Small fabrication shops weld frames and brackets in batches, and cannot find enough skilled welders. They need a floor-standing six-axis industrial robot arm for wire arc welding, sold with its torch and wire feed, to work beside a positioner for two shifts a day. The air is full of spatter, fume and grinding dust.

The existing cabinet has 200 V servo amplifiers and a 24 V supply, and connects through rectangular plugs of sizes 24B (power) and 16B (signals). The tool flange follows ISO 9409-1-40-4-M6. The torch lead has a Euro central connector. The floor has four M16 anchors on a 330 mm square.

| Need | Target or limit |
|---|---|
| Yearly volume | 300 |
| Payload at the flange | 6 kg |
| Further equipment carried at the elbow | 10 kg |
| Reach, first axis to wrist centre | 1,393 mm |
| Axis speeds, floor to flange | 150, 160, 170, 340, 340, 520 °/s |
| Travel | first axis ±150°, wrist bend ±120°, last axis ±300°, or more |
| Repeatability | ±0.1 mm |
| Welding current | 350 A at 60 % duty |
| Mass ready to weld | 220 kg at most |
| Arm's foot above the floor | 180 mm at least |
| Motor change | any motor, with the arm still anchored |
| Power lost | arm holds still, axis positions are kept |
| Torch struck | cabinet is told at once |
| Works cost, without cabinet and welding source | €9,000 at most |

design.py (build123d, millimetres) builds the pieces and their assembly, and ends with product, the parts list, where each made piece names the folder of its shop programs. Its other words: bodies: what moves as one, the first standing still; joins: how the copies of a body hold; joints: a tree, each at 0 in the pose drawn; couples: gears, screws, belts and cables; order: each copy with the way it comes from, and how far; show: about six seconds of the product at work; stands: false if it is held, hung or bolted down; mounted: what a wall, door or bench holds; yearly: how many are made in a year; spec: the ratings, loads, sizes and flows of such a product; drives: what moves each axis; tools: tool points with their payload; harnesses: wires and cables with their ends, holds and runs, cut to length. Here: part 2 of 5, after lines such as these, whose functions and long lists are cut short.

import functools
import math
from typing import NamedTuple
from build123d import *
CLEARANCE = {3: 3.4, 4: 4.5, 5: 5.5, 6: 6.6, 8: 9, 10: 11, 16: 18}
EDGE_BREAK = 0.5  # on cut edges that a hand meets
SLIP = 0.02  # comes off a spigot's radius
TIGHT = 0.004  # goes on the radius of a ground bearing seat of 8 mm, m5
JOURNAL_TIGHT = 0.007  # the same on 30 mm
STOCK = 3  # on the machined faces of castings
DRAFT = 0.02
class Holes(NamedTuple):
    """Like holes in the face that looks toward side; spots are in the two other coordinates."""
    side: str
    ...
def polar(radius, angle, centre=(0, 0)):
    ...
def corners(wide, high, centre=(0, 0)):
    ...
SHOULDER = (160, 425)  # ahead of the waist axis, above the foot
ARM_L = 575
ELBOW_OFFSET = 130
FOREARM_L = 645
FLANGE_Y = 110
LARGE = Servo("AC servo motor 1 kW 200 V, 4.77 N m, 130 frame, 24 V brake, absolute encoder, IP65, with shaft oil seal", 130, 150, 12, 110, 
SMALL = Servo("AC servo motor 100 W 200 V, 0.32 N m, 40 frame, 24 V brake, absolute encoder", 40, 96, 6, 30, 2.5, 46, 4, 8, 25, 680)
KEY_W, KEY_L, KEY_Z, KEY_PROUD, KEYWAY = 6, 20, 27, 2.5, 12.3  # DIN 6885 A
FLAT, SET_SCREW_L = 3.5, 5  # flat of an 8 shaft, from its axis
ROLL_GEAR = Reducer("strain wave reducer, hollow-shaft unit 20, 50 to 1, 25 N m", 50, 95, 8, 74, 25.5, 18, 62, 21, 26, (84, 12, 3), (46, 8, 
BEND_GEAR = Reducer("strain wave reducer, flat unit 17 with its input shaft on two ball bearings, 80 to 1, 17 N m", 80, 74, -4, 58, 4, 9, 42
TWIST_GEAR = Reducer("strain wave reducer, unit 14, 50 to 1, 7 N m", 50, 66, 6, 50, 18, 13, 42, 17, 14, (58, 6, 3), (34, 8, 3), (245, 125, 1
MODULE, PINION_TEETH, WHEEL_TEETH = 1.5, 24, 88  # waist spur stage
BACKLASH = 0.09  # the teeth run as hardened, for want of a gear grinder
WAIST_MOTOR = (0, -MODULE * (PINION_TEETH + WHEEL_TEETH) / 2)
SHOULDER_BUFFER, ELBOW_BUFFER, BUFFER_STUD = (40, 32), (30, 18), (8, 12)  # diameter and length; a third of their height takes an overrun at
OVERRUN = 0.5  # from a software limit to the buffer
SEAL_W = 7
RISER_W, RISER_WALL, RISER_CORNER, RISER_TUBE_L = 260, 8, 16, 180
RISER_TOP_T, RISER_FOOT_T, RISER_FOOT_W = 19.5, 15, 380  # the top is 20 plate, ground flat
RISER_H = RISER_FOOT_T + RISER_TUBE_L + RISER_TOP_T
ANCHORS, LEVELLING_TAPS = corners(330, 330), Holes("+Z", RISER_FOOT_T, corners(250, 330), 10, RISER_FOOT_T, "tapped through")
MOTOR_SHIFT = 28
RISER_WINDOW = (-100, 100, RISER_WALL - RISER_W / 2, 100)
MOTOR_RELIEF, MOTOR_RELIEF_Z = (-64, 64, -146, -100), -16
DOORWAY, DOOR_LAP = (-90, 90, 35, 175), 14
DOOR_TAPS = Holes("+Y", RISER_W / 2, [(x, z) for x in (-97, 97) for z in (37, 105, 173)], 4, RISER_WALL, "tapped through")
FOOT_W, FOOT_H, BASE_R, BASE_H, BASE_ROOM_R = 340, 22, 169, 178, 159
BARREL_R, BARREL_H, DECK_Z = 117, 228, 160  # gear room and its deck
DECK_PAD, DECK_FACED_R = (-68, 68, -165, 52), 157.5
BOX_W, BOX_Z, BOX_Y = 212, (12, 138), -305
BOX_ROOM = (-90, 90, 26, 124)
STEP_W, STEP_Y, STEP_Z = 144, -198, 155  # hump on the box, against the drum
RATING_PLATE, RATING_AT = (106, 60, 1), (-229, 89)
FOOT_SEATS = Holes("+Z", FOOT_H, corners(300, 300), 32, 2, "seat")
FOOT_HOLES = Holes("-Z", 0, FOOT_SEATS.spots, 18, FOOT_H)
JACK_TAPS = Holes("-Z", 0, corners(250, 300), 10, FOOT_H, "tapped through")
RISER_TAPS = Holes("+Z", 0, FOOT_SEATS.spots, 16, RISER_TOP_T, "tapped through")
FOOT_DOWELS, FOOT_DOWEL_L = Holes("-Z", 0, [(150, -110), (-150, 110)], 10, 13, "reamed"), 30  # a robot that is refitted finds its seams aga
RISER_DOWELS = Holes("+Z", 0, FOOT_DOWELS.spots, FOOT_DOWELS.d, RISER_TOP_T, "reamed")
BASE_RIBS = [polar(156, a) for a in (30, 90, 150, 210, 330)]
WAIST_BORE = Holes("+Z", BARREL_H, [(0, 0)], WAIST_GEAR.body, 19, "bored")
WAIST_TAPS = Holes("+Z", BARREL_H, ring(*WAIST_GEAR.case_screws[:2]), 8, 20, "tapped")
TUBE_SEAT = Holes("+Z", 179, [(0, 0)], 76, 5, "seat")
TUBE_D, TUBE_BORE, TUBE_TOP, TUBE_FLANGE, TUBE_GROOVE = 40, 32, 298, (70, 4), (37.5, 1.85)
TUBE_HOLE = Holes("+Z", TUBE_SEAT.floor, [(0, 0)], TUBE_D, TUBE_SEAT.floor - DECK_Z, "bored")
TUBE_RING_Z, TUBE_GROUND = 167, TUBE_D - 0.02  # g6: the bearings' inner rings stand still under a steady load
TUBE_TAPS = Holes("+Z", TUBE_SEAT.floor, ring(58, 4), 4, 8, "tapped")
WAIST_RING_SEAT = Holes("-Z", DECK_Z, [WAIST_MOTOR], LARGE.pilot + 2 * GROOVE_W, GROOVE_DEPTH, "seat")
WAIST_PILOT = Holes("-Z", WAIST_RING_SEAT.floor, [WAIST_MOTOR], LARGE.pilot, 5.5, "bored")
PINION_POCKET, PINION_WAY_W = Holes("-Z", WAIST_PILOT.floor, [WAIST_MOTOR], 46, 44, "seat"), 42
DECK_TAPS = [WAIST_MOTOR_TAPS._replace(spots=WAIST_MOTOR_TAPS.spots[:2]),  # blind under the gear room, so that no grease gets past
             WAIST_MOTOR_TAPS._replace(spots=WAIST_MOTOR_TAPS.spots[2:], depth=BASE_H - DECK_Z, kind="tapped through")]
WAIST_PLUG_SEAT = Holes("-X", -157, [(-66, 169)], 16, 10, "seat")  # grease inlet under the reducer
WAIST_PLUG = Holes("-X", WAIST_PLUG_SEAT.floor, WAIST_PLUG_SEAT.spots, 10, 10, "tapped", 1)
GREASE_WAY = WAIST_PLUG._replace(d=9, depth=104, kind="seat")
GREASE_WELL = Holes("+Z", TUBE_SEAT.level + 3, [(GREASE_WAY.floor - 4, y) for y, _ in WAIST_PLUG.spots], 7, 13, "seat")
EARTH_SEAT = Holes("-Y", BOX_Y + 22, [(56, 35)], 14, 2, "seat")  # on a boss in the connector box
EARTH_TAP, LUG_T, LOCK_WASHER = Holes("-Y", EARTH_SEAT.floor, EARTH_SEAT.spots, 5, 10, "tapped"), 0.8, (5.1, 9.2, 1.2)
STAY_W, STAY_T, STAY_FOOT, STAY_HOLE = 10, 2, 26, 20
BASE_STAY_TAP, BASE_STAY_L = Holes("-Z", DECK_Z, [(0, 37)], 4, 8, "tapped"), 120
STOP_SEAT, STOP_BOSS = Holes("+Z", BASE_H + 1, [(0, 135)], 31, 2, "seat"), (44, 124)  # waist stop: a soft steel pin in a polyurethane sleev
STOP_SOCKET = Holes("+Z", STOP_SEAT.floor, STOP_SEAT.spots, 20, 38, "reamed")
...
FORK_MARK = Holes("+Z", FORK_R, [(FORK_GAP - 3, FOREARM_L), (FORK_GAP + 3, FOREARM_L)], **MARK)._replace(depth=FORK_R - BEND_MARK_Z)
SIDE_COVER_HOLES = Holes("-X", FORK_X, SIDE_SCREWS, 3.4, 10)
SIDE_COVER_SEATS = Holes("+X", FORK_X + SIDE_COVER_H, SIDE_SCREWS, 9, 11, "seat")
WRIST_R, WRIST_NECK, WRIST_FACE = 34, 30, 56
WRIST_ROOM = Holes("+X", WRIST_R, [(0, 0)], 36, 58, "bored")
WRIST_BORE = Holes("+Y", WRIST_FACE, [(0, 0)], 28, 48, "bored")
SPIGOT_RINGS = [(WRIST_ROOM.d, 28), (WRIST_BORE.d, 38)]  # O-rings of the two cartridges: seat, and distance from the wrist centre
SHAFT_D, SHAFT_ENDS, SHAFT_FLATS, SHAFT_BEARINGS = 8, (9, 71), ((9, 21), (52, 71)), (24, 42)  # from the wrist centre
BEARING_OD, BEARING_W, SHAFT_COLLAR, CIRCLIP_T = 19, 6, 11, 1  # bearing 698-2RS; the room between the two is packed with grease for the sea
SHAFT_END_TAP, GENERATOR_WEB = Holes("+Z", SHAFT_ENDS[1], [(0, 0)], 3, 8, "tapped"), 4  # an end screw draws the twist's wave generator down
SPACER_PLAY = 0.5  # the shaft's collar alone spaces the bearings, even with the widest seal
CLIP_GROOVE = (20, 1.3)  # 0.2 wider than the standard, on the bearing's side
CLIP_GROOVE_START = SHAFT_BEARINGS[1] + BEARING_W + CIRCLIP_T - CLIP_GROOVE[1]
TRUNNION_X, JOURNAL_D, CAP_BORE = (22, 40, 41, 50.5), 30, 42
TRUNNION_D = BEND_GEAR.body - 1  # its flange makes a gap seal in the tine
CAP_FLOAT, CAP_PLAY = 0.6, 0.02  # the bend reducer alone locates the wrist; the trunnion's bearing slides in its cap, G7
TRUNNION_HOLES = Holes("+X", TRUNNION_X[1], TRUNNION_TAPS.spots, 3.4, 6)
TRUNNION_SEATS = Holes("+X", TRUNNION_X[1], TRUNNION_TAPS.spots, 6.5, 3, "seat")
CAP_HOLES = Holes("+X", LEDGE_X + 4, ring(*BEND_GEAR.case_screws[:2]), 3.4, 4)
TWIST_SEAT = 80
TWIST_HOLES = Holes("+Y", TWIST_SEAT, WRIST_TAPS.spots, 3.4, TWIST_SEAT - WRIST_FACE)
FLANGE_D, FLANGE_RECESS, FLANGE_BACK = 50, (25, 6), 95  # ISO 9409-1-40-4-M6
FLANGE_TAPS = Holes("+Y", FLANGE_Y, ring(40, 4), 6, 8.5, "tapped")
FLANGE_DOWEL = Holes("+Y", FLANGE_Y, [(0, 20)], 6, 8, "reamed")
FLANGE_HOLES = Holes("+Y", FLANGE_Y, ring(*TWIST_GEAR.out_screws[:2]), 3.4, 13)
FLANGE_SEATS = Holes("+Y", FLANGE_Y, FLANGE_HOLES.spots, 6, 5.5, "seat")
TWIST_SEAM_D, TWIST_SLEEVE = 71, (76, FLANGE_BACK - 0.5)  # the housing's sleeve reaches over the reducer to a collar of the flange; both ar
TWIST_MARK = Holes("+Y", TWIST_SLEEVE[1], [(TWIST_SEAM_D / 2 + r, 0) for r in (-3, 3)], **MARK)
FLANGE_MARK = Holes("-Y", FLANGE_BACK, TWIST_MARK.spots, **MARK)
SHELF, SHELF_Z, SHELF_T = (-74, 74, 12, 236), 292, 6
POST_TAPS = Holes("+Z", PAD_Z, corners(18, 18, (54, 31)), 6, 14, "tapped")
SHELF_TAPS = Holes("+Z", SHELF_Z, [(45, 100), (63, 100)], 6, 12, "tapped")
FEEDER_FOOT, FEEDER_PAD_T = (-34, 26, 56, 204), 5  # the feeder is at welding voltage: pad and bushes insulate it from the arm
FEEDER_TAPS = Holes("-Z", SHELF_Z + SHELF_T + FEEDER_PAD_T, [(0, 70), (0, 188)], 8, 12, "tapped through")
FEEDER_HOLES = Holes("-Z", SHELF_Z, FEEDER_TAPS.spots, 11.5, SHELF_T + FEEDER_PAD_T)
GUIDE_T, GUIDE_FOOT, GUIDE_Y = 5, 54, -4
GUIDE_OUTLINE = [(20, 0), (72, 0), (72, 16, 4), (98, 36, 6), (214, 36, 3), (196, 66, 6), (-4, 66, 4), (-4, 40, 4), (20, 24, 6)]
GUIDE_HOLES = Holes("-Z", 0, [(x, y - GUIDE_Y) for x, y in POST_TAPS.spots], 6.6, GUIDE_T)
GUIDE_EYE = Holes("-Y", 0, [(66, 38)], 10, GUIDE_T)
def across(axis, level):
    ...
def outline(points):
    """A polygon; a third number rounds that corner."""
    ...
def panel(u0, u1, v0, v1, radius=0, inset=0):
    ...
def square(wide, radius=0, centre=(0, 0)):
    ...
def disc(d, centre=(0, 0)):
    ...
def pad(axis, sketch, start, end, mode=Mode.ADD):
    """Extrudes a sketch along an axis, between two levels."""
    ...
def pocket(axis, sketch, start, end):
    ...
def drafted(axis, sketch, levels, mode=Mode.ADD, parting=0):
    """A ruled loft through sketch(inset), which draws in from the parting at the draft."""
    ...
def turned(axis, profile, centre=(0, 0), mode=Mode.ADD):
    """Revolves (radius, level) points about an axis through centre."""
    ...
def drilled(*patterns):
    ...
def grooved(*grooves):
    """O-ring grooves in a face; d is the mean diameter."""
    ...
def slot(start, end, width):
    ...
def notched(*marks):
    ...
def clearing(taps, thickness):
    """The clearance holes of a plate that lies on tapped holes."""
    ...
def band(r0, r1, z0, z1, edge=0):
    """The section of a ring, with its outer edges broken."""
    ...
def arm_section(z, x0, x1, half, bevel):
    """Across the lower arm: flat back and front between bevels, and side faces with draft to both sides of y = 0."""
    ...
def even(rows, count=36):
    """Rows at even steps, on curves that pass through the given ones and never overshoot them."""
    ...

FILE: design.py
# Castings: each is its blank, less its cores, less what is machined

@functools.cache
def base_blank():
    lean = DRAFT * (BOX_Z[1] - FOOT_H)
    with BuildPart() as blank:
        turned("Z", [(0, FOOT_H - 2), (BASE_R, FOOT_H - 2), (BASE_R - 3, BASE_H, 5), (BARREL_R + 1, BASE_H, 3), (BARREL_R, BARREL_H + STOCK),
                     (87, BARREL_H + STOCK), (85, TUBE_SEAT.level, 4), (0, TUBE_SEAT.level)])
        side = [(BOX_W / 2 - 0.3, BOX_Z[0], 5), (BOX_W / 2, FOOT_H), (BOX_W / 2 - lean, BOX_Z[1], 8)]
        pad("Y", outline(side + [(-p[0], *p[1:]) for p in side[::-1]]), BOX_Y - STOCK, -110)
        fillet([e for e in blank.edges(Select.NEW) if e.center().Z > FOOT_H], 6)
        drafted("Z", lambda i: panel(-STEP_W / 2, STEP_W / 2, STEP_Y, -110, 8, i), (BOX_Z[1] - 2, STEP_Z), parting=BOX_Z[1] - 2)
        drafted("Z", lambda i: square(FOOT_W - 2 * i, 16), (-STOCK, FOOT_H), parting=FOOT_H)
    return blank.part


@functools.cache
def base_core():
    with BuildPart() as core:
        turned("Z", [(0, -STOCK), (BASE_ROOM_R, -STOCK), (BASE_ROOM_R, BASE_H - 12, 4), (0, BASE_H - 12)])
        pocket("Z", panel(*DECK_PAD, 10), DECK_Z - STOCK, BASE_H)
        for p in BASE_RIBS:
            pocket("Z", disc(22, p), -STOCK, BASE_H)
        for y, _ in GREASE_WAY.spots:
            pocket("Z", panel(-BASE_R, 0, y - 10, y + 10), DECK_Z + 1, BASE_H)
        pocket("Z", disc(STOP_BOSS[0], STOP_SEAT.spots[0]), STOP_BOSS[1], BASE_H)
        pad("Y", panel(*BOX_ROOM, 8), BOX_Y - STOCK, -100)
        pad("Z", panel(-STEP_W / 2, STEP_W / 2, STEP_Y, -90, 6, 11), BOX_ROOM[3] - 2, STEP_Z - 11)
        (x, z), = EARTH_SEAT.spots
        pocket("Y", panel(x - 10, x + 10, BOX_Z[0], z + 9, 5), EARTH_SEAT.level, EARTH_SEAT.level + 20)
    return core.part


def pinion_way():
    """The pinion's room in the deck when the motor is moved forward."""
    return slot(WAIST_MOTOR, polar(MOTOR_SHIFT, 90, WAIST_MOTOR), PINION_WAY_W)


def make_base():
    with BuildPart() as base:
        add(base_blank())
        add(base_core(), mode=Mode.SUBTRACT)
        pad("Z", panel(-200, 200, BOX_Y, 200), 0, BARREL_H, Mode.INTERSECT)
        pocket("Z", disc(2 * DECK_FACED_R) & panel(*DECK_PAD, inset=-2), DECK_Z - STOCK, DECK_Z)
        drilled(FOOT_SEATS, FOOT_HOLES, FOOT_DOWELS, JACK_TAPS, PANEL_TAPS, WAIST_BORE, WAIST_TAPS, TUBE_SEAT, TUBE_HOLE, TUBE_TAPS)
        drilled(WAIST_RING_SEAT, WAIST_PILOT, PINION_POCKET, *DECK_TAPS, BASE_STAY_TAP, STOP_SEAT, STOP_SOCKET, STOP_JACK, STOP_TAP)
        pocket("Z", pinion_way(), WAIST_PILOT.floor, TUBE_SEAT.level)
        drilled(WAIST_PLUG_SEAT, WAIST_PLUG, GREASE_WAY, GREASE_WELL, EARTH_SEAT, EARTH_TAP)
        notched(BASE_MARK)
    return base.part


def shoulder_outline(inset):
    """The shoulder housing on its neck, seen along the shoulder axis."""
    with BuildSketch() as sketch:
        add(disc(2 * (HOUSING_R - inset), SHOULDER))
        add(outline([(104 + inset, 290), (104 + inset, 385), (250 - inset, 395), (168 - inset, 222), (120, 222)]))
        for crease in ((104, 338), (226, 346)):
            fillet(sketch.vertices().sort_by_distance((*crease, 0))[0], 12 + inset)
    return sketch.face()


@functools.cache
def neck_blend():
    sections = []
    for t in (k / 8 for k in range(9)):
        z, left, right, back, *radii = ((1 - t) ** 2 * a + 2 * t * (1 - t) * b + t * t * c for a, b, c in zip(*NECK_BLEND))
        sections.append(across("Z", z) * outline([(left, back, radii[0]), (right, back, radii[1]), (right, GUARD_Y + 4), (left, GUARD_Y + 4)]))
    return loft(sections, mode=Mode.PRIVATE)


def tub_outline(outset=0):
    """The opening over the waist's output screws and the way of the harness."""
    left, right, back, *notch = (v + way * outset for v, way in zip(TUB_OPENING + TUB_NOTCH, (-1, 1, -1, 1, -1)))
    return outline([(left, back, 30 + outset), (notch[0], back, 30 + outset), (*notch, 30 - outset), (right, notch[1], 14 + outset),
                    (right, TUB_Y + outset, 20 + outset), (left, TUB_Y + outset, 36 + outset)])


def arm_relief(wall):
    """Flattens the drum's right front, where the lower arm dips past it."""
    drafted("X", lambda i: outline([(94 - wall - i, 335), (166 - wall - i, 181), (230, 181), (230, 335)]), (RELIEF_X - wall, 200), Mode.SUBTRACT)


@functools.cache
def turret_blank():
    low, ((lug,), (boss,)) = SKIRT_Z[0] - STOCK, (seat.spots for seat in EYE_SEATS)
    with BuildPart() as block:  # backs the waist stop's dog
        pad("Z", outline([(-106, -136), (-BLOCK_W / 2, BLOCK_Y, 12), (0, BLOCK_Y - 1, 200), (BLOCK_W / 2, BLOCK_Y, 12), (106, -136), (90, -120), (-90, -120)]), low, SKIRT_Z[1] - 4)
        fillet([e for e in block.edges().group_by(Axis.Z)[-1] if e.center().Y < -140], 5)
    with BuildPart() as cheek:  # the skirt rises on the motor's side
        drafted("X", lambda i: outline([(-134 + i, 240), (-84 + i, 314 - i, 16), (GUARD_Y, 314 - i), (GUARD_Y, 240)]), (-190, -90))
        turned("Z", [(0, 230), (SKIRT_R, 230), (SKIRT_R, 320), (0, 320)], mode=Mode.INTERSECT)
        fillet([e for e in cheek.faces().filter_by(GeomType.CYLINDER).sort_by(SortBy.AREA)[-1].edges() if e.center().Z > 241 and e.center().Y < 100], 5)
    with BuildPart() as housing:
        drafted("X", shoulder_outline, (-62, 0, HOUSING_X[1] + STOCK))
        pocket("Y", outline([(HOUSING_X[0], 540), (HOUSING_X[0], 432, 70), (-50, 362, 30), (-56, 200), (-80, 200), (-80, 540)]), 0, 300)
        fillet([e for e in housing.edges() if (box := e.bounding_box()).max.X < -5 and box.size.Z > 0.01 and box.max.Z > 300], 6)
    with BuildPart() as guard:  # shields the motor's cables
        pad("Y", outline(GUARD_OUTLINE), GUARD_Y - GUARD_T, GUARD_Y + GUARD_T)
        drafted("X", lambda i: panel(GUARD_Y - GUARD_T / 2, GUARD_Y + GUARD_T / 2, 180, 370, 0, i), (-170, 0), Mode.INTERSECT)
        fillet([e for face in guard.faces().sort_by(SortBy.AREA)[-2:] for e in face.edges() if e.center().X < -40 and e.bounding_box().max.Z > 195], 5)
    with BuildPart() as ear:  # carries the right lifting eye
        x, y = lug
        pad("Z", outline([(120, y - 40), (x + 17, y - 15, 15), (x + 17, y + 15, 15), (140, y + 30)]), 276, EYE_SEATS[0].level)
        fillet(ear.edges().group_by(Axis.Z)[0], 6)
    with BuildPart() as blank:
        turned("Z", [(0, low), (SKIRT_R, low), (SKIRT_R, SKIRT_Z[1] + 1, 5), (DRUM_R, SKIRT_Z[1] + 6, 8), (DRUM_R, DRUM_TOP, DRUM_EDGE), (0, DRUM_TOP)])
        add([block.part, cheek.part, neck_blend()])
        arm_relief(0)
        turned("X", [(0, HOUSING_X[1] + 1), (HOUSING_R + 3, HOUSING_X[1] + 1), (HOUSING_R + 4, 100), (0, 100)], SHOULDER, Mode.SUBTRACT)  # room for the lower arm's hub
        drafted("X", lambda i: outline([(60, low), (BUTTRESS_Y[0] - i, low), (BUTTRESS_Y[1] - i, BUTTRESS_TOP - i), (60, BUTTRESS_TOP - i)]), (RELIEF_X + 2, BUTTRESS_X), parting=RELIEF_X)
        add(housing.part)
        drafted("X", lambda i: square(MOTOR_BOSS_W + 2 - 2 * i, 14, SHOULDER), (SHOULDER_MOTOR_X - STOCK, 0))
        turned("Z", [(0, TUB_ROOF), (CUP_D / 2 + 2, TUB_ROOF), (CUP_D / 2, CUP_SEAT.level, 2), (0, CUP_SEAT.level)], CUP_SEAT.spots[0])
        pocket("Z", disc(CUP_SEAT.d - 2 * STOCK, CUP_SEAT.spots[0]), CUP_SEAT.floor + STOCK, CUP_SEAT.level)
        pad("Z", disc(32, boss), RIM_Z, EYE_SEATS[1].level)
        drafted("X", lambda i: disc(32 - 2 * i, FRONT_EYE_SEAT.spots[0]), (FRONT_EYE_SEAT.level, 0, 20))
        add([guard.part, ear.part])
        drafted("X", lambda i: panel(*SIDE_PAD, 8, i), (SIDE_PAD_X, 6 - SKIRT_R))
        drafted("X", lambda i: panel(26, 70, 280, 319, 10, i), (136, OUTLET_X + STOCK))
        drafted("X", lambda i: panel(HATCH[0] - HATCH_LAP - 4 + i, HATCH[1] + HATCH_LAP + 4 - i, low, HATCH[3] + HATCH_LAP + 4 - i), (150, OUTLET_X + STOCK))
    return blank.part


@functools.cache
def turret_cores():
    low, floor = SKIRT_Z[0] - STOCK, TUB_FLOOR + STOCK
    with BuildPart() as dog:
        pad("X", outline(DOG_SIDE), -BLOCK_W / 2, BLOCK_W / 2)
        pad("Z", outline(DOG_HALF + [(-x, y) for x, y in DOG_HALF[::-1]]), low, floor, Mode.INTERSECT)
    with BuildPart() as skirt:
        turned("Z", [(0, low), (SKIRT_R - 8, low), (SKIRT_R - 8, 250, 6), (DRUM_R - 9, 262, 6), (DRUM_R - 9, floor - 10, 6), (122, floor - 10, 6),
                     (76, TURRET_HUB_Z + 1), (72, TURRET_HUB_Z - STOCK), (0, TURRET_HUB_Z - STOCK)])
        arm_relief(10)
        add(dog.part, mode=Mode.SUBTRACT)
        pocket("X", panel(*VENT_RIB, 5), 60, SKIRT_R)
    with BuildPart() as tub:
        turned("Z", [(0, floor), (TUB_R, floor, 4), (TUB_R, TUB_ROOF, 5), (0, TUB_ROOF)])
        arm_relief(10)
        pocket("Z", tub_outline(RIM_W + 8), RIM_Z, DRUM_TOP)
        pocket("Z", panel(-TUB_R, TUB_R, TUB_Y + 4, TUB_R), RIM_Z, DRUM_TOP)  # the top is thicker round the neck
        for start, end, wide in ((CUP_SEAT.spots[0], (DRUM_R, -60), CUP_D + 4), (EYE_SEATS[1].spots[0], (-DRUM_R, -72), 24), ((TUB_R + 3, -4), (DRUM_R, -4), 32)):
            pocket("Z", slot(start, end, wide), floor, DRUM_TOP)  # bosses of buffer, left eye and grease outlet
        pad("Z", tub_outline(), floor + 5, COVER_SEAT)
        pad("Z", tub_outline(RIM_W + COVER_GAP), COVER_SEAT, COVER_TOP)
        pocket("Z", disc(SEAL_COLLAR_D), floor, COLLAR_FACE.level)
        pad("X", outline([(76, floor + 2), (82, 326, 10), (104, 346, 8), (212, 346, 8), (187, floor + 2, 8)]), -40, 24)
        pocket("Y", outline([(-3, 347), (2, 334, 4), (25, 333), (25, 347)]), 84, 220)  # leaves metal round the lowest reducer screws
    with BuildPart() as gear_room:
        turned("X", [(0, SHOULDER_MOTOR_X - STOCK), (50, SHOULDER_MOTOR_X - STOCK), (50, -4), (66, 6), (66, SHOULDER_RECESS.floor + STOCK), (89, SHOULDER_RECESS.floor + STOCK),
                     (90, HOUSING_X[1] + STOCK), (0, HOUSING_X[1] + STOCK)], SHOULDER)
    return skirt.part, tub.part, gear_room.part


def make_turret():
    with BuildPart() as turret:
        add(turret_blank())
        add(list(turret_cores()), mode=Mode.SUBTRACT)
        pocket("Z", disc(460), SKIRT_Z[0] - STOCK, SKIRT_Z[0])
        pocket("Z", panel(*GUARD_LAND), GUARD_TOP, GUARD_TOP + 2 * STOCK)
        pocket("Z", disc(160), TURRET_HUB_Z - STOCK, TURRET_HUB_Z)
        pocket("X", disc(2 * HOUSING_R + 2, SHOULDER), HOUSING_X[1], HOUSING_X[1] + STOCK)
        pocket("X", square(MOTOR_BOSS_W + 4, 0, SHOULDER), SHOULDER_MOTOR_X - STOCK, SHOULDER_MOTOR_X)
        pocket("X", square(60, 0, OUTLET_HOLE.spots[0]), OUTLET_X, OUTLET_X + STOCK)
        pocket("X", panel(*HATCH, inset=-HATCH_LAP - 6), OUTLET_X, OUTLET_X + STOCK)
        pocket("X", panel(*HATCH, 12), HATCH_TAPS.floor, OUTLET_X)
        drilled(HATCH_TAPS, TURRET_PILOT, TURRET_HOLES, TURRET_SEATS, COLLAR_FACE, SEAL_BORE, TURRET_CENTRE, COVER_TAPS, VENT_RECESS, VENT_SEAT, VENT_PLUG, VENT_WAY)
        drilled(*EYE_SEATS, *EYE_TAPS, FRONT_EYE_SEAT, FRONT_EYE_TAP, CUP_SEAT, CUP_TAP)
        drilled(TUB_CLIP_SEAT, TUB_CLIP_TAP, OUTLET_HOLE, OUTLET_TAP, NECK_SEAT, NECK_TAP)
        drilled(SHOULDER_RECESS, SHOULDER_BORE, SHOULDER_TAPS, SHOULDER_RING_SEAT, SHOULDER_PILOT, SHOULDER_MOTOR_TAPS, SHOULDER_PLUG_SEAT, SHOULDER_PLUG)
        grooved(TURRET_GROOVE)
        pocket("Z", disc(SEAL_CLIP_GROOVE[0]), SEAL_BORE.floor + SEAL_W, SEAL_BORE.floor + SEAL_W + SEAL_CLIP_GROOVE[1])
        notched(*TURRET_MARKS)
    return turret.part


@functools.cache
def turret_top():
    with BuildPart() as top:
        pad("Z", disc(2 * DRUM_R), RIM_Z, DRUM_TOP)
        add(neck_blend())
    return top.part


@functools.cache
def turret_cover_blank():
    """It carries on the drum's top and the toe of the neck's blend."""
    rim = COVER_SEAT - 2
    with BuildPart() as blank:
        add(turret_top())
        drafted("Z", lambda i: tub_outline(RIM_W - i), (rim, COVER_TOP), Mode.INTERSECT, rim)
    return blank.part


def turret_cover_core():
    rim = COVER_SEAT - 2
    with BuildPart() as core:
        add(Pos(0, COVER_WALL, -COVER_WALL) * turret_top())
        drafted("Z", lambda i: tub_outline(-5 * i), (rim, COVER_TOP), Mode.INTERSECT, rim)
    return core.part


def make_turret_cover():
    with BuildPart() as cover:
        add(turret_cover_blank())
        add(turret_cover_core(), mode=Mode.SUBTRACT)
        pocket("Z", disc(2 * DRUM_R), RIM_Z, COVER_SEAT)
        drilled(COVER_HOLES, COVER_HEADS)
    return cover.part


def arm_body(wall=0):
    """The lower arm's flowing body, or the room inside it; each end is a barrel about its joint."""
    rows = [(z, x0 + wall, x1 - wall, half - wall, bevel * (1 - wall / 30)) for z, x0, x1, half, bevel in ARM_ROWS]
    arc = [(math.cos(a), math.sin(a), 0.95 * math.sin(0.85 * a)) for a in map(math.radians, range(10, 91, 10))]
    ends = [[(centre + way * half * out, x0, x1 + (inner[2] - x1) * rise, half * wide, bevel + (inner[4] - bevel) * rise) for out, wide, rise in arc]
            for (_, x0, x1, half, bevel), inner, centre, way in ((rows[0], rows[1], 0, -1), (rows[-1], rows[-2], ARM_L, 1))]
    return Solid.make_loft([arm_section(*row) for row in even(ends[0] + rows[1:-1] + ends[1][::-1])])


@functools.cache
def arm_blank():
    low, high, clip = ARM_RECESS.level - STOCK, ARM_PILOTS[1].level - STOCK, ARM_CLIP_TAP.level
    with BuildPart() as blank:
        add(arm_body())
        turned("X", [(0, low), (99, low), (99, 82, 6), (84, 92), (0, 92)])
        turned("X", [(0, high), (ELBOW_R, high), (ELBOW_R, 60, 4), (62, 62, 6), (54, 72), (0, 72)], (0, ARM_L))
        for w in ARM_WINDOWS:
            pad("X", disc(w.d + 20, w.spots[0]), w.level - 24, w.level + STOCK)
        drafted("Y", lambda i: panel(clip - 30, clip + STOCK, *ARM_CLIP_PAD[2:], 2, i), ARM_CLIP_PAD[:2])
        for tap in ELBOW_BUFFER_TAPS:
            turned("Y", [(0, tap.level), (ELBOW_BUFFER[0] / 2 + 1, tap.level), (ELBOW_BUFFER[0] / 2 + 9, tap.floor), (0, tap.floor)], ELBOW_BUFFER_AT)
        r, seat = SHOULDER_BUFFER[0] / 2 + 2, ARM_BUFFER_TAP.level
        turned("Y", [(0, seat), (r, seat), (r + 10, seat + 10), (0, seat + 10)], ARM_BUFFER_TAP.spots[0], Mode.SUBTRACT)
    return blank.part


@functools.cache
def arm_core():
    with BuildPart() as core:
        add(arm_body(ARM_WALL))
        for w in ARM_WINDOWS:
            pocket("X", disc(w.d + 10, w.spots[0]), 40, w.floor + STOCK)  # web under the screw heads
            pocket("X", disc(w.d + 36, w.spots[0]), w.level - 14, w.level + 30)
            pad("X", disc(w.d, w.spots[0]), w.level - 30, w.level + 30)
        pocket("X", disc(18, ARM_CLIP_TAP.spots[0]), ARM_CLIP_TAP.level - 20, ARM_CLIP_TAP.level)
        for tap, (d, _) in ((ARM_BUFFER_TAP, SHOULDER_BUFFER), *((tap, ELBOW_BUFFER) for tap in ELBOW_BUFFER_TAPS)):  # a rib from wall to wall backs each buffer
            z = tap.spots[0][1]
            pocket("Y", panel(40, 200, z - d / 2 - 8, z + d / 2 + 8), tap.floor, 2 * tap.level)
        pocket("X", outline([(y, ARM_STRIKE_Z + s * z) for s in (1, -1) for y, z in ARM_STRIKE_RIB[::s]]), 40, 200)
    return core.part


def arm_face_cores():
    """They form the two joint faces, and hollow the reducer seats."""
    (shoulder, elbow), low = ARM_PILOTS, ARM_RECESS.level - STOCK
    step = lambda h: [(h.d / 2 - STOCK, h.level - STOCK), (h.d / 2 - STOCK, h.floor - STOCK)]
    return (turned("X", [(0, low), *step(ARM_RECESS), *step(shoulder), (0, shoulder.floor - STOCK)]),
            turned("X", [(0, elbow.level - STOCK), *step(elbow), (0, elbow.floor - STOCK)], (0, ARM_L)))


def make_lower_arm():
    with BuildPart() as arm:
        add(arm_blank())
        add(arm_core(), mode=Mode.SUBTRACT)
        for face in (ARM_RECESS, ARM_PILOTS[1]):
            pocket("X", disc(210, face.spots[0]), face.level - 2 * STOCK, face.level)
        pocket("X", panel(*ARM_CLIP_PAD, inset=-1), ARM_CLIP_TAP.level, ARM_CLIP_TAP.level + STOCK)
        drilled(ARM_RECESS, *ARM_PILOTS, *ARM_COVER_SEATS, *ARM_SEATS, *ARM_HOLES, *ARM_PLUGS, *ARM_COVER_TAPS, ARM_CLIP_TAP)
        drilled(ARM_BUFFER_TAP, *ELBOW_BUFFER_TAPS)
        grooved(*ARM_GROOVES)
        notched(*ARM_MARKS)
    return arm.part


def lug_outline():
    """Each end lies flat on a buffer of the lower arm, just past the elbow's range."""
    top, (low, high) = ELBOW_BUFFER_Y + ELBOW_BUFFER[1], ELBOW_RANGE
    front = [polar(r, -math.degrees(math.acos(top / r)) - low + OVERRUN) for r in LUG_R]
    back = [polar(r, 180 + math.degrees(math.acos(top / r)) - high - OVERRUN) for r in LUG_R]
    with BuildSketch() as sketch:
        with BuildLine():
            Polyline(*front, polar(20, 90, front[1]), (50, LUG_TOP - 2), (0, LUG_TOP), (back[1][0], LUG_TOP - 1), *back[::-1])
            ThreePointArc(back[0], polar(LUG_R[0], 70), front[0])
        make_face()
    return sketch.face()


@functools.cache
def elbow_blank():
    left, step, right = ELBOW_X
    back, front = TUNNEL_Y[0], TUNNEL_Y[1] + STOCK
    inner, outer = LUG_X
    with BuildPart() as lug:
        pad("X", lug_outline(), 0, outer)
        pad("Z", outline([(0, -50), (outer - 1, -50), (outer, 0), (outer - 2.5, 120), (inner + 2, 120), (inner, 52), (0, 52)]), 0, PAD_Z, Mode.INTERSECT)
    with BuildPart() as blank:
        turned("Y", [(0, back), (TUNNEL_R - 2.5, back, 2), (TUNNEL_R - 0.6, -30, 60), (TUNNEL_R, 0), (TUNNEL_R - 1.1, front), (0, front)], (0, ELBOW_OFFSET))
        turned("X", [(0, left), (ELBOW_R - 7, left, 6), (ELBOW_R - 7, step - 2, 2), (ELBOW_R, step, 3), (ELBOW_R, right + STOCK), (0, right + STOCK)])
        pad("Z", outline([(-26, 0), (-24, -66, 16), (right - 2, -66, 10), (right - 0.5, 0), (right - 2, 48, 10), (-24, 48, 16)]), 20, 84)  # neck
        drafted("Y", lambda i: panel(*RING_PAD, 4, i), (-ELBOW_R - 4, 12 - ELBOW_R))
        pad("X", outline([(-44, -43, 9), (0, -44), (44, -43, 9), (44, 43, 9), (0, 44), (-44, 43, 9)]), ELBOW_MOTOR_X - STOCK, left + 5)
        drafted("Y", lambda i: panel(8, PAD_X + STOCK, LUG_TOP - 6, PAD_Z + STOCK, 8, i), (-50, 0, 52))
        add(lug.part)
        pad("X", outline([(0, 60), (52, 62), (52, 100), (0, 100)]), 0, right + STOCK)  # its root
        y, z = ELBOW_PLUG.spots[0]
        pad("X", outline([(y - 12, z - 12, 11), (-30, z - 13), (-30, z + 13), (y - 12, z + 12, 11)]), ELBOW_PLUG_SEAT.level + 1, left + 5)
    return blank.part

@functools.cache
def elbow_cores():
    back, collar, front, r = TUNNEL_Y[0], COLLAR_Y, TUNNEL_Y[1] + STOCK, TUNNEL_PILOT.d / 2 - STOCK
    with BuildPart() as tunnel:
        turned("Y", [(0, back), (TUNNEL_BORE_R, back), (TUNNEL_BORE_R, collar), (r, collar + 4), (r, front), (0, front)], (0, ELBOW_OFFSET))
        pocket("X", disc(2 * ELBOW_R + 18) & panel(-100, collar, 0, 100), -70, 70)  # vault over the elbow's gear room
        pocket("X", disc(32, ELBOW_GLAND_TAP.spots[0]), -TUNNEL_R, ELBOW_GLAND_TAP.floor - 2)
    with BuildPart() as gear_room:
        turned("X", [(0, ELBOW_MOTOR_X - STOCK), (31, ELBOW_MOTOR_X - STOCK), (32, -13), (34, -11), (51, -11), (53, -9), (53.5, ELBOW_RECESS.floor + STOCK),
                     (64.5, ELBOW_RECESS.floor + STOCK), (65, ELBOW_X[2] + STOCK), (0, ELBOW_X[2] + STOCK)])
    return tunnel.part, gear_room.part


def motor_way():
    d, wide = MOTOR_WAY
    with BuildSketch() as sketch:
        add(disc(d, (0, ELBOW_OFFSET)) & panel(-wide / 2, wide / 2, ELBOW_OFFSET + 24, PAD_Z))
        fillet(sketch.vertices(), 7)
    return sketch.face()


def make_elbow_housing():
    with BuildPart() as housing:
        add(elbow_blank())
        add(list(elbow_cores()), mode=Mode.SUBTRACT)
        pocket("Z", square(200), PAD_Z, PAD_Z + STOCK)
        pocket("X", panel(-100, 100, LUG_TOP + 1, PAD_Z), PAD_X, PAD_X + STOCK)
        pocket("X", square(ELBOW_BOSS_W + 4), ELBOW_MOTOR_X - STOCK, ELBOW_MOTOR_X)
        pocket("X", disc(2 * ELBOW_R + 6), ELBOW_X[2], PAD_X)
        pocket("Y", disc(2 * TUNNEL_R + 2, (0, ELBOW_OFFSET)), TUNNEL_Y[1], 90)
        pocket("Y", motor_way(), COLLAR_Y, TUNNEL_Y[1])
        drilled(ELBOW_RECESS, ELBOW_BORE, ELBOW_TAPS, ELBOW_PILOT, ELBOW_MOTOR_TAPS, ELBOW_PLUG_SEAT, ELBOW_PLUG, ELBOW_DIMPLE)
        drilled(ELBOW_GLAND_SEAT, ELBOW_GLAND_TAP, TUNNEL_PILOT, TUNNEL_TAPS, TUNNEL_DOWEL, JUNCTION_TAPS, JUNCTION_WAY, POST_TAPS)
        grooved(ELBOW_GROOVE)
        notched(ELBOW_MARK)
    return housing.part


def junction_room(inset):
    with BuildSketch() as sketch:
        add(panel(*JUNCTION, 0, JUNCTION_WALL + inset))
        for p in LID_TAPS.spots:
            add(disc(13 + 2 * inset, p), mode=Mode.SUBTRACT)
    return sketch.face()


@functools.cache
def junction_blank():
    rim = JUNCTION_X + 2
    with BuildPart() as blank:
        drafted("X", lambda i: panel(*JUNCTION, 12, i), (PAD_X - 2, rim), parting=rim)
    return blank.part


def junction_core():
    rim = JUNCTION_X + 2
    with BuildPart() as core:
        drafted("X", junction_room, (PAD_X + JUNCTION_WALL + 1, rim), parting=rim)
        for p in PLUG_PLATE_SEATS.spots:  # posts
            turned("X", [(0, PAD_X), (5.8, PAD_X), (5, PLUG_PLATE_SEATS.level), (0, PLUG_PLATE_SEATS.level)], p, Mode.SUBTRACT)
    return core.part


def make_junction_box():
    with BuildPart() as box:
        add(junction_blank())
        add(junction_core(), mode=Mode.SUBTRACT)
        pad("X", panel(*JUNCTION, inset=-5), PAD_X, JUNCTION_X, Mode.INTERSECT)
        drilled(JUNCTION_HOLES, JUNCTION_SEATS, JUNCTION_MOUTH, LID_TAPS, FITTING_SEAT, FITTING_TAP, USER_SEAT, USER_TAP, LEAD_SEAT, LEAD_TAP)
        drilled(PLUG_PLATE_SEATS, PLUG_PLATE_TAPS)
    return box.part


def fork_outline(inset=0):
    """The forearm's front part from the side."""
    r, h, back = FORK_R - inset, FORK_H - inset, FORK_BACK + inset
    lean = math.degrees(math.atan2(FORK_H - FORK_R, FOREARM_L - FORK_BACK))
    upper, lower = (polar(r, s * (90 - lean), (FOREARM_L, 0)) for s in (1, -1))
    with BuildSketch() as sketch:
        with BuildLine():
            Polyline(upper, (back + 1, h), (back, 0), (back + 1, -h), lower)
            ThreePointArc(lower, (FOREARM_L + r, 0), upper)
        make_face()
        fillet(sketch.vertices().group_by(Axis.X)[1], 32 - inset)
    return sketch.face()


@functools.cache
def forearm_blank():
    side = FORK_X + 2
    with BuildPart() as blank:
        pad("X", fork_outline(), -side - 2, side + 2)
        pad("Y", outline([(side + 1, 0), (side, 55), (-side, 55), (-side - 1, 0), (-side, -55), (side, -55)]), 200, 700, Mode.INTERSECT)
        drafted("Z", lambda i: panel(-FORK_GAP, FORK_GAP, FORK_ROOT, 740, 8, -i), (-55, 0, 55), Mode.SUBTRACT)
        turned("Y", [(0, FOREARM_CONE[0][1]), *FOREARM_CONE, (0, FOREARM_CONE[-1][1])])
    return blank.part


@functools.cache
def forearm_core():
    start = HUB_Y[1] - STOCK
    with BuildPart() as core:
        turned("Y", [(0, start), (42, start), (42, 160, 3), (55, 172, 5), (46, 238), (42, 284), (35, 304), (35, 324), (0, 324)])
        pad("Y", square(2 * FLUTE_FLOOR - 12), start, FORK_ROOT, Mode.INTERSECT)
        pad("X", fork_outline(FORK_RIM) & panel(0, FORK_ROOT - BULKHEAD, -50, 50), -FORK_GAP - 1, FORK_GAP + 1)
        pad("X", panel(*MOTOR_WINDOW, 6), -FORK_X, FORK_X)
        for s in (1, -1):
            pad("X", fork_outline(FORK_RIM + 2), s * (LEDGE_X + 2), s * (FORK_X + 4))
        pad("Y", disc(CORE_HOLE), FORK_ROOT - 2 * BULKHEAD, FORK_ROOT + 1)
    return core.part


def flute_outline(axis):
    along, wide = (FOREARM_HOLES.floor, FLUTE_END), (-FLUTE_W / 2, FLUTE_W / 2)
    return panel(*(along + wide if axis == "X" else wide + along), 6)


def make_forearm():
    with BuildPart() as forearm:
        add(forearm_blank())
        add(forearm_core(), mode=Mode.SUBTRACT)
        pocket("Y", disc(150), HUB_Y[1] - STOCK, HUB_Y[1])
        drilled(FOREARM_PILOT, FOREARM_HOLES, FOREARM_DOWEL, FORK_STAY_TAP)
        notched(FORK_MARK)
        for side, (s, _) in TINES.items():
            for axis in "XZ":
                pocket(axis, flute_outline(axis), s * FLUTE_FLOOR, s * HUB_R)
            pocket("X", fork_outline(-4), s * FORK_X, s * (FORK_X + 5))
            pocket("X", fork_outline(FORK_RIM), s * LEDGE_X, s * FORK_X)
            drilled(SIDE_TAPS[side], TINE_BORES[side], TINE_TAPS[side], LEDGE_TAPS[side])
    return forearm.part


@functools.cache
def side_cover_blank():
    rim, top = FORK_X - 2, FORK_X + SIDE_COVER_H
    with BuildPart() as blank:
        extrude(across("X", rim) * fork_outline(), amount=top - rim, taper=4)
        fillet(blank.edges().group_by(Axis.X)[-1], 8)
    return blank.part


def side_cover_core():
    with BuildPart() as core:
        extrude(across("X", FORK_X - 2) * fork_outline(FORK_RIM + 1), amount=SIDE_COVER_H + 2 - SIDE_COVER_WALL, taper=4)
        fillet(core.edges().group_by(Axis.X)[-1], 3)
    return core.part


def make_side_cover():
    with BuildPart() as cover:
        add(side_cover_blank())
        add(side_cover_core(), mode=Mode.SUBTRACT)
        pocket("X", fork_outline(-4), FORK_X - 2, FORK_X)
        drilled(SIDE_COVER_HOLES, SIDE_COVER_SEATS)
    return cover.part


# Plates and sheet metal. Covers, lids and the socket panel are bedded on liquid gasket, which is no piece

def make_riser_tube():
    with BuildPart() as tube:
        pad("Z", square(RISER_W, RISER_CORNER), RISER_FOOT_T, RISER_FOOT_T + RISER_TUBE_L)
        pocket("Z", square(RISER_W - 2 * RISER_WALL, RISER_CORNER - RISER_WALL), 0, RISER_H)
        pocket("Y", panel(*DOORWAY, 20), DOOR_TAPS.floor, DOOR_TAPS.level)
        drilled(DOOR_TAPS)
    return tube.part


def make_riser_foot():
    with BuildPart() as plate:
        pad("Z", square(RISER_FOOT_W, 16), 0, RISER_FOOT_T)
        chamfer(plate.edges().filter_by(Plane.XY), EDGE_BREAK)
        drilled(Holes("+Z", RISER_FOOT_T, ANCHORS, 18, RISER_FOOT_T), LEVELLING_TAPS)
    return plate.part


def make_riser_top():
    with BuildPart() as plate:
        pad("Z", square(FOOT_W, 16), -RISER_TOP_T, 0)
        chamfer(plate.edges().filter_by(Plane.XY), EDGE_BREAK)
        pocket("Z", panel(*RISER_WINDOW, 30), -RISER_TOP_T, 0)
        pocket("Z", panel(*MOTOR_RELIEF, 10), MOTOR_RELIEF_Z, 0)
        drilled(RISER_TAPS, RISER_DOWELS)
    return plate.part


def make_riser_door():
    with BuildPart() as door:
        pad("Y", panel(*DOORWAY, 8, -DOOR_LAP), DOOR_TAPS.level, DOOR_TAPS.level + SHEET_T)
        drilled(clearing(DOOR_TAPS, SHEET_T))
    return door.part


def make_socket_panel():
    with BuildPart() as plate:
        pad("Y", panel(-BOX_W / 2, BOX_W / 2, *BOX_Z, 8, 1), BOX_Y - PANEL_T, BOX_Y)
        for z, long in SOCKETS.values():
            pocket("Y", panel(-long / 2 + 4, long / 2 - 4, z - 18, z + 18, 3), BOX_Y - PANEL_T, BOX_Y)
        drilled(clearing(PANEL_TAPS, PANEL_T), SOCKET_TAPS, TRAY_TAPS)
    return plate.part


def angle_section(leg, foot, t):
    """Sheet bent once at a radius of one thickness; the outer corner is the origin."""
    return outline([(0, 0, 2 * t), (foot, 0), (foot, t), (t, t, t), (t, leg), (0, leg)])


def make_tray():
    with BuildPart() as tray:
        pad("Z", angle_section(TRAY_L, TRAY_FOOT, TRAY_T), -TRAY_H / 2, TRAY_H / 2)
        drilled(TRAY_HOLES, STANDOFF_HOLES)
        for y, z in TIE_SLOTS:
            pocket("X", panel(y - 3.5, y + 3.5, z - 1.5, z + 1.5, 1), 0, TRAY_T)
    return tray.part


def wire_stay(length):
    with BuildPart() as stay:
        pad("Y", angle_section(length, STAY_FOOT, STAY_T), -STAY_W / 2, STAY_W / 2)
        drilled(Holes("+Z", STAY_T, [(STAY_HOLE, 0)], 4.5, STAY_T))
    return stay.part


def make_wire_stay():
    return wire_stay(BASE_STAY_L)


def make_fork_stay():
    return wire_stay(FORK_STAY_L)


def make_rating_plate():
    long, wide, thick = RATING_PLATE
    with BuildPart() as plate:
        pad("Z", panel(-long / 2, long / 2, -wide / 2, wide / 2, 3), 0, thick)
    return plate.part


def make_stop_cover():
    with BuildPart() as cover:
        pad("X", panel(*HATCH, 6, -HATCH_LAP), OUTLET_X, OUTLET_X + SHEET_T)
        drilled(clearing(HATCH_TAPS, SHEET_T))
    return cover.part


def arm_cover(joint):
    window = ARM_WINDOWS[joint]
    with BuildPart() as cover:
        pad("X", disc(window.d + 20, window.spots[0]), window.level, window.level + COVER_T)
        drilled(clearing(ARM_COVER_TAPS[joint], COVER_T))
    return cover.part


def make_shoulder_cover():
    return arm_cover(0)


def make_elbow_cover():
    return arm_cover(1)


def make_junction_lid():
    with BuildPart() as lid:
        pad("X", panel(*JUNCTION, 12), JUNCTION_X, JUNCTION_X + COVER_T)
        drilled(clearing(LID_TAPS, COVER_T))
    return lid.part


def make_plug_plate():
    with BuildPart() as plate:
        pad("X", outline(PLUG_PLATE), PLUG_PLATE_X, PLUG_PLATE_X + PLUG_PLATE_T)
        for plug, p in PLUG_WINDOWS.values():
            pocket("X", outline(corners(*PANEL_CUTS[plug], p)), PLUG_PLATE_X, PLUG_PLATE_X + PLUG_PLATE_T)
        drilled(clearing(PLUG_PLATE_TAPS, PLUG_PLATE_T))
    return plate.part


def make_motor_plate():
    with BuildPart() as plate:
        with BuildSketch():
            half = [(14.5, -34.5, 4), (21, -19, 4), (21, 19, 4), (14.5, 34.5, 4)]
            add(outline(half + [(-x, -y, r) for x, y, r in half]))
            Circle(SMALL.pilot / 2 + 0.2, mode=Mode.SUBTRACT)
            with Locations(*PLATE_SCREWS):
                SlotCenterToCenter(PLATE_TRAVEL, CLEARANCE[4], mode=Mode.SUBTRACT)
        extrude(amount=PLATE_T)
        drilled(PLATE_TAPS)
    return plate.part


def make_belt_cover():
    with BuildPart() as cover:
        pad("Y", panel(*BELT_COVER, 5), BELT_GLAND_TAP.level, ROLL_Y[0])
        drilled(clearing(BELT_COVER_TAPS, BELT_COVER_T), BELT_GLAND_TAP)
    return cover.part


def make_feeder_pad():
    with BuildPart() as plate:
        pad("Z", panel(*FEEDER_FOOT, 8, -4), SHELF_Z + SHELF_T, FEEDER_TAPS.level)
        drilled(FEEDER_HOLES)
    return plate.part


def make_feeder_shelf():
    with BuildPart() as shelf:
        pad("Z", panel(*SHELF, 5), SHELF_Z, SHELF_Z + SHELF_T)
        drilled(Holes("-Z", SHELF_Z, POST_TAPS.spots + SHELF_TAPS.spots, 6.6, SHELF_T), FEEDER_HOLES)
    return shelf.part


def make_wire_guide():
    """The leads from the welding source hang from its eye."""
    with BuildPart() as guide:
        pad("X", angle_section(80, GUIDE_FOOT, GUIDE_T), -20, 220)
        pad("Y", outline(GUIDE_OUTLINE), 0, GUIDE_FOOT, Mode.INTERSECT)
        drilled(GUIDE_HOLES, GUIDE_EYE)
    return guide.part


# Turned pieces

def tube_blank(stock=0):
    r, ground, seat, (flange, thick) = TUBE_D / 2, TUBE_GROUND / 2 + stock, TUBE_SEAT.floor, TUBE_FLANGE
    with BuildPart() as blank:
        turned("Z", [(TUBE_BORE / 2 + 1, DECK_Z + 1), (r - 0.5 - SLIP, DECK_Z + 1), (r - SLIP, DECK_Z + 1.5), (r - SLIP, seat), (flange / 2, seat), (flange / 2, seat + thick),
                     (r + 2, seat + thick), (r + 2, WHEEL_Z[0]), (ground, WHEEL_Z[0]), (ground, TUBE_TOP - 2), (r - 0.8, TUBE_TOP), (TUBE_BORE / 2 + 1, TUBE_TOP),
                     (TUBE_BORE / 2, TUBE_TOP - 1), (TUBE_BORE / 2, DECK_Z + 2)])
    return blank.part


def make_cable_tube():
    with BuildPart() as tube:
        add(tube_blank())
        turned("Z", band(TUBE_GROOVE[0] / 2, TUBE_D, UPPER_BEARING_Z + THIN_W, UPPER_BEARING_Z + THIN_W + TUBE_GROOVE[1]), mode=Mode.SUBTRACT)
        o_ring_groove(TUBE_D, TUBE_RING_Z)
        drilled(clearing(TUBE_TAPS, TUBE_FLANGE[1]))
    return tube.part


def make_tube_spacer():
    with BuildPart() as spacer:
        turned("Z", band(TUBE_D / 2 + 0.1, TUBE_D / 2 + 1.9, WHEEL_Z[0] + THIN_W, UPPER_BEARING_Z, 0.3))
    return spacer.part


def spur_outline(teeth, backlash=BACKLASH):
    """Involute teeth of 20 degrees; one points along +X."""
    pitch = MODULE * teeth / 2
    base, root, tip = pitch * math.cos(math.radians(20)), pitch - 1.25 * MODULE, pitch + MODULE
    involute = lambda r: math.tan(math.acos(base / r)) - math.acos(base / r)
    half = lambda r: math.degrees((math.pi * MODULE / 2 - backlash) / (2 * pitch) + involute(pitch) - involute(max(r, base)))
    start = max(base, root)
    with BuildSketch() as sketch:
        with BuildLine():
            for a in (k * 360 / teeth for k in range(teeth)):
                for s in (-1, 1):
                    ThreePointArc(*(polar(r, a + s * half(r)) for r in (start, pitch, tip)))
                    if start > root:
                        Line(*(polar(r, a + s * half(r)) for r in (root, start)))
                ThreePointArc(*(polar(tip, a + s * half(tip)) for s in (-1, 0, 1)))
                ThreePointArc(*(polar(root, a + b) for b in (half(root), 180 / teeth, 360 / teeth - half(root))))
        make_face()
    return sketch.face()


def pinion_blank():
    (foot, hub, top), tip, r = PINION_Z, MODULE * (PINION_TEETH / 2 + 1), LARGE.shaft / 2
    with BuildPart() as blank:
        turned("Z", [(r + 0.5, foot), (PINION_HUB / 2, foot), (PINION_HUB / 2, hub), (tip, hub), (tip, top - 1), (tip - 1, top), (r, top), (r, foot + 0.5)])
    return blank.part


def make_waist_pinion():
    with BuildPart() as pinion:
        add(pinion_blank())
        pad("Z", spur_outline(PINION_TEETH), PINION_Z[0], PINION_Z[2], Mode.INTERSECT)
        pocket("Z", panel(0, KEYWAY, -KEY_W / 2, KEY_W / 2), PINION_Z[0], PINION_Z[2])
    return pinion.part


def make_centre_wheel():
    with BuildPart() as wheel:
        pad("Z", spur_outline(WHEEL_TEETH), *WHEEL_Z)
        drilled(WHEEL_SEAT, WHEEL_SEATS, WHEEL_HOLES)
    return wheel.part


def stop_pin_blank():
    with BuildPart() as blank:
        turned("Z", band(0, STOP_SOCKET.d / 2 - SLIP, -STOP_SOCKET.depth, BUFFER_H, 1))
    return blank.part


def stop_neck_start():
    return STOP_TAP.spots[0][1] - STOP_SOCKET.level - STOP_NECK[1] / 2


def make_stop_pin():
    with BuildPart() as pin:
        add(stop_pin_blank())
        turned("Z", band(STOP_NECK[0] / 2, STOP_SOCKET.d, stop_neck_start(), stop_neck_start() + STOP_NECK[1]), mode=Mode.SUBTRACT)
    return pin.part


def roll_housing_blank():
    (back, front), spigot, face, body, seat = ROLL_Y, TUNNEL_PILOT.d / 2 - 4 * SLIP, TUNNEL_Y[1], ROLL_GEAR.body / 2, ROLL_RECESS.floor
    with BuildPart() as blank:
        turned("Y", [(25, back), (spigot - 1, back), (spigot, back + 1), (spigot, face), (TUNNEL_R - 1, face), (TUNNEL_R - 2, front - 2), (TUNNEL_R - 4, front),
                     (ROLL_RECESS.d / 2, front), (ROLL_RECESS.d / 2, seat), (body + 0.5, seat), (body, seat - 0.5), (body, BELT_POCKET.floor), (25, BELT_POCKET.floor)])
    return blank.part


def make_roll_housing():
    with BuildPart() as housing:
        add(roll_housing_blank())
        drilled(ROLL_TAPS, ROLL_SEATS, ROLL_HOLES, BELT_POCKET._replace(depth=BELT_POCKET.depth + 1), ROLL_PLATE_TAPS, BELT_COVER_TAPS, ROLL_DOWEL)
        notched(ROLL_MARK)
    return housing.part


def roll_hub_blank():
    (back, face, nose), spigot, pilot, seat = HUB_Y, HUB_SPIGOT / 2 - SLIP, ROLL_GEAR.out_d / 2, HUB_HOLES.floor
    with BuildPart() as blank:
        turned("Y", [(39, back), (HUB_R, back), (HUB_R + 1, back + 1), (HUB_R - 1, face), (spigot, face), (spigot, nose - 1), (spigot - 1, nose), (LINER_D / 2 + 0.5, nose),
                     (LINER_D / 2, nose - 0.5), (LINER_D / 2, seat), (pilot, seat), (pilot, seat - 1.5), (pilot + 0.5, seat - 2), (39, seat - 2)])
    return blank.part


def make_roll_hub():
    with BuildPart() as hub:
        add(roll_hub_blank())
        drilled(HUB_HOLES, HUB_SEATS, HUB_TAPS, HUB_DOWEL)
        notched(HUB_MARK)
    return hub.part


def make_wire_liner():
    r, bore, nose = LINER_D / 2 - SLIP, LINER_BORE / 2, HUB_Y[2]  # set in the hub with retaining compound
    with BuildPart() as liner:
        turned("Y", [(bore + 0.5, LINER_END), (r - 0.5, LINER_END), (r, LINER_END + 1), (r, nose), (r + 3, nose), (r + 3, nose + 2), (bore + 1, nose + 2), (bore, nose + 1), (bore, LINER_END + 0.5)])
    return liner.part


def bearing_bore(nose, end):
    """Inside of a wrist cartridge, from its open end to the lip that stops the bearings."""
    r = BEARING_OD / 2
    return [(r + 0.3, end), (r, end - 0.3), (r, SHAFT_BEARINGS[0]), (r - 1, SHAFT_BEARINGS[0]), (r - 1, nose)]


def clip_groove(axis):
    turned(axis, band(0, CLIP_GROOVE[0] / 2, CLIP_GROOVE_START, CLIP_GROOVE_START + CLIP_GROOVE[1]), mode=Mode.SUBTRACT)


def trunnion_blank(stock=0):
    (nose, flange, shoulder, end), spigot, r = TRUNNION_X, WRIST_ROOM.d / 2 - SLIP, JOURNAL_D / 2 + JOURNAL_TIGHT
    with BuildPart() as blank:
        turned("X", [(spigot - 1, nose), (spigot, nose + 1), (spigot, WRIST_R), (TRUNNION_D / 2, WRIST_R), (TRUNNION_D / 2, flange), (r + 1.5, flange), (r + 1.5, shoulder), (r + stock, shoulder),
                     (r + stock, end - 0.5 - stock), (r - 0.5, end), *bearing_bore(nose, end)])
    return blank.part


def make_trunnion():
    with BuildPart() as trunnion:
        add(trunnion_blank())
        clip_groove("X")
        o_ring_groove(*SPIGOT_RINGS[0], "X")
        drilled(TRUNNION_HOLES, TRUNNION_SEATS)
    return trunnion.part


def bearing_cap_blank():
    start, spigot, r, end = TRUNNION_X[2], BEND_GEAR.body / 2 - SLIP, (CAP_BORE + CAP_PLAY) / 2, CAP_HOLES.level
    with BuildPart() as blank:
        turned("X", [(r + 0.5, start), (spigot - 0.5, start), (spigot, start + 0.5), (spigot, LEDGE_X), (BEND_GEAR.od / 2, LEDGE_X), (BEND_GEAR.od / 2, end),
                     (r - 1.5, end), (r - 1.5, start + THIN_W + CAP_FLOAT), (r, start + THIN_W + CAP_FLOAT), (r, start + 0.5)])
    return blank.part


def make_bearing_cap():
    with BuildPart() as cap:
        add(bearing_cap_blank())
        drilled(CAP_HOLES)
    return cap.part


def twist_housing_blank():
    nose, spigot, r, body, floor = TRUNNION_X[0], WRIST_BORE.d / 2 - SLIP, TWIST_GEAR.od / 2, TWIST_GEAR.body / 2, TWIST_SEAT - TWIST_GEAR.depth - 1
    seam, (root, rim) = TWIST_SEAM_D / 2, TWIST_SLEEVE
    with BuildPart() as blank:
        turned("Y", [(spigot - 1, nose), (spigot, nose + 1), (spigot, WRIST_FACE), (r - 0.5, WRIST_FACE), (r, WRIST_FACE + 0.5), (r, root - 2.5), (seam, root),
                     (seam, rim - 0.4), (seam - 0.4, rim), (r + 0.7, rim), (r + 0.3, rim - 0.4), (r + 0.3, TWIST_SEAT),
                     (body + 0.5, TWIST_SEAT), (body, TWIST_SEAT - 0.5), (body, floor), *bearing_bore(nose, floor)])
    return blank.part


def make_twist_housing():
    with BuildPart() as housing:
        add(twist_housing_blank())
        clip_groove("Y")
        o_ring_groove(*SPIGOT_RINGS[1], "Y")
        drilled(TWIST_HOLES)
        notched(TWIST_MARK)
    return housing.part


def wrist_shaft_blank(stock=0):
    (start, end), r, collar = SHAFT_ENDS, SHAFT_D / 2 + stock, (SHAFT_BEARINGS[0] + BEARING_W, SHAFT_BEARINGS[1])
    seat, track = (collar[0] - BEARING_W, collar[1] + BEARING_W), SHAFT_COLLAR / 2 + stock  # the seal runs on the collar
    with BuildPart() as blank:
        turned("Z", [(0, start), (r - 0.5, start), (r, start + 0.5), (r, seat[0] - 1), (r + TIGHT, seat[0]), (r + TIGHT, collar[0]), (track, collar[0]), (track, collar[1] - 1), (track - 0.5, collar[1]),
                     (r + TIGHT, collar[1]), (r + TIGHT, seat[1]), (r, seat[1] + 1), (r, end - 0.5), (r - 0.5, end), (0, end)])
    return blank.part


def make_wrist_shaft():
    with BuildPart() as shaft:
        add(wrist_shaft_blank())
        drilled(SHAFT_END_TAP)
        for start, end in SHAFT_FLATS:
            pocket("Z", panel(FLAT, 6, -4, 4), start, end)
    return shaft.part


def make_bearing_spacer():
    with BuildPart() as spacer:
        turned("Z", band(8, BEARING_OD / 2 - 0.1, SHAFT_BEARINGS[0] + BEARING_W, SHAFT_BEARINGS[1] - SEAL_W - SPACER_PLAY, 0.3))
    return spacer.part

def tool_flange_blank():
    r, pilot, (recess, deep), seat = FLANGE_D / 2, TWIST_GEAR.out_d / 2, FLANGE_RECESS, FLANGE_HOLES.floor
    seam, collar = TWIST_SEAM_D / 2, FLANGE_MARK.floor
    with BuildPart() as blank:
        turned("Y", [(0, seat), (pilot, seat), (pilot, FLANGE_BACK + 0.5), (pilot + 0.5, FLANGE_BACK), (seam, FLANGE_BACK), (seam, collar - 0.5), (seam - 0.5, collar), (r, collar),
                     (r, FLANGE_Y - 0.5), (r - 0.5, FLANGE_Y), (recess / 2 + 0.5, FLANGE_Y), (recess / 2, FLANGE_Y - 0.5), (recess / 2, FLANGE_Y - deep), (0, FLANGE_Y - deep)])
    return blank.part


def make_tool_flange():
    with BuildPart() as flange:
        add(tool_flange_blank())
        drilled(FLANGE_TAPS, FLANGE_DOWEL, FLANGE_HOLES, FLANGE_SEATS)
        notched(FLANGE_MARK)
    return flange.part
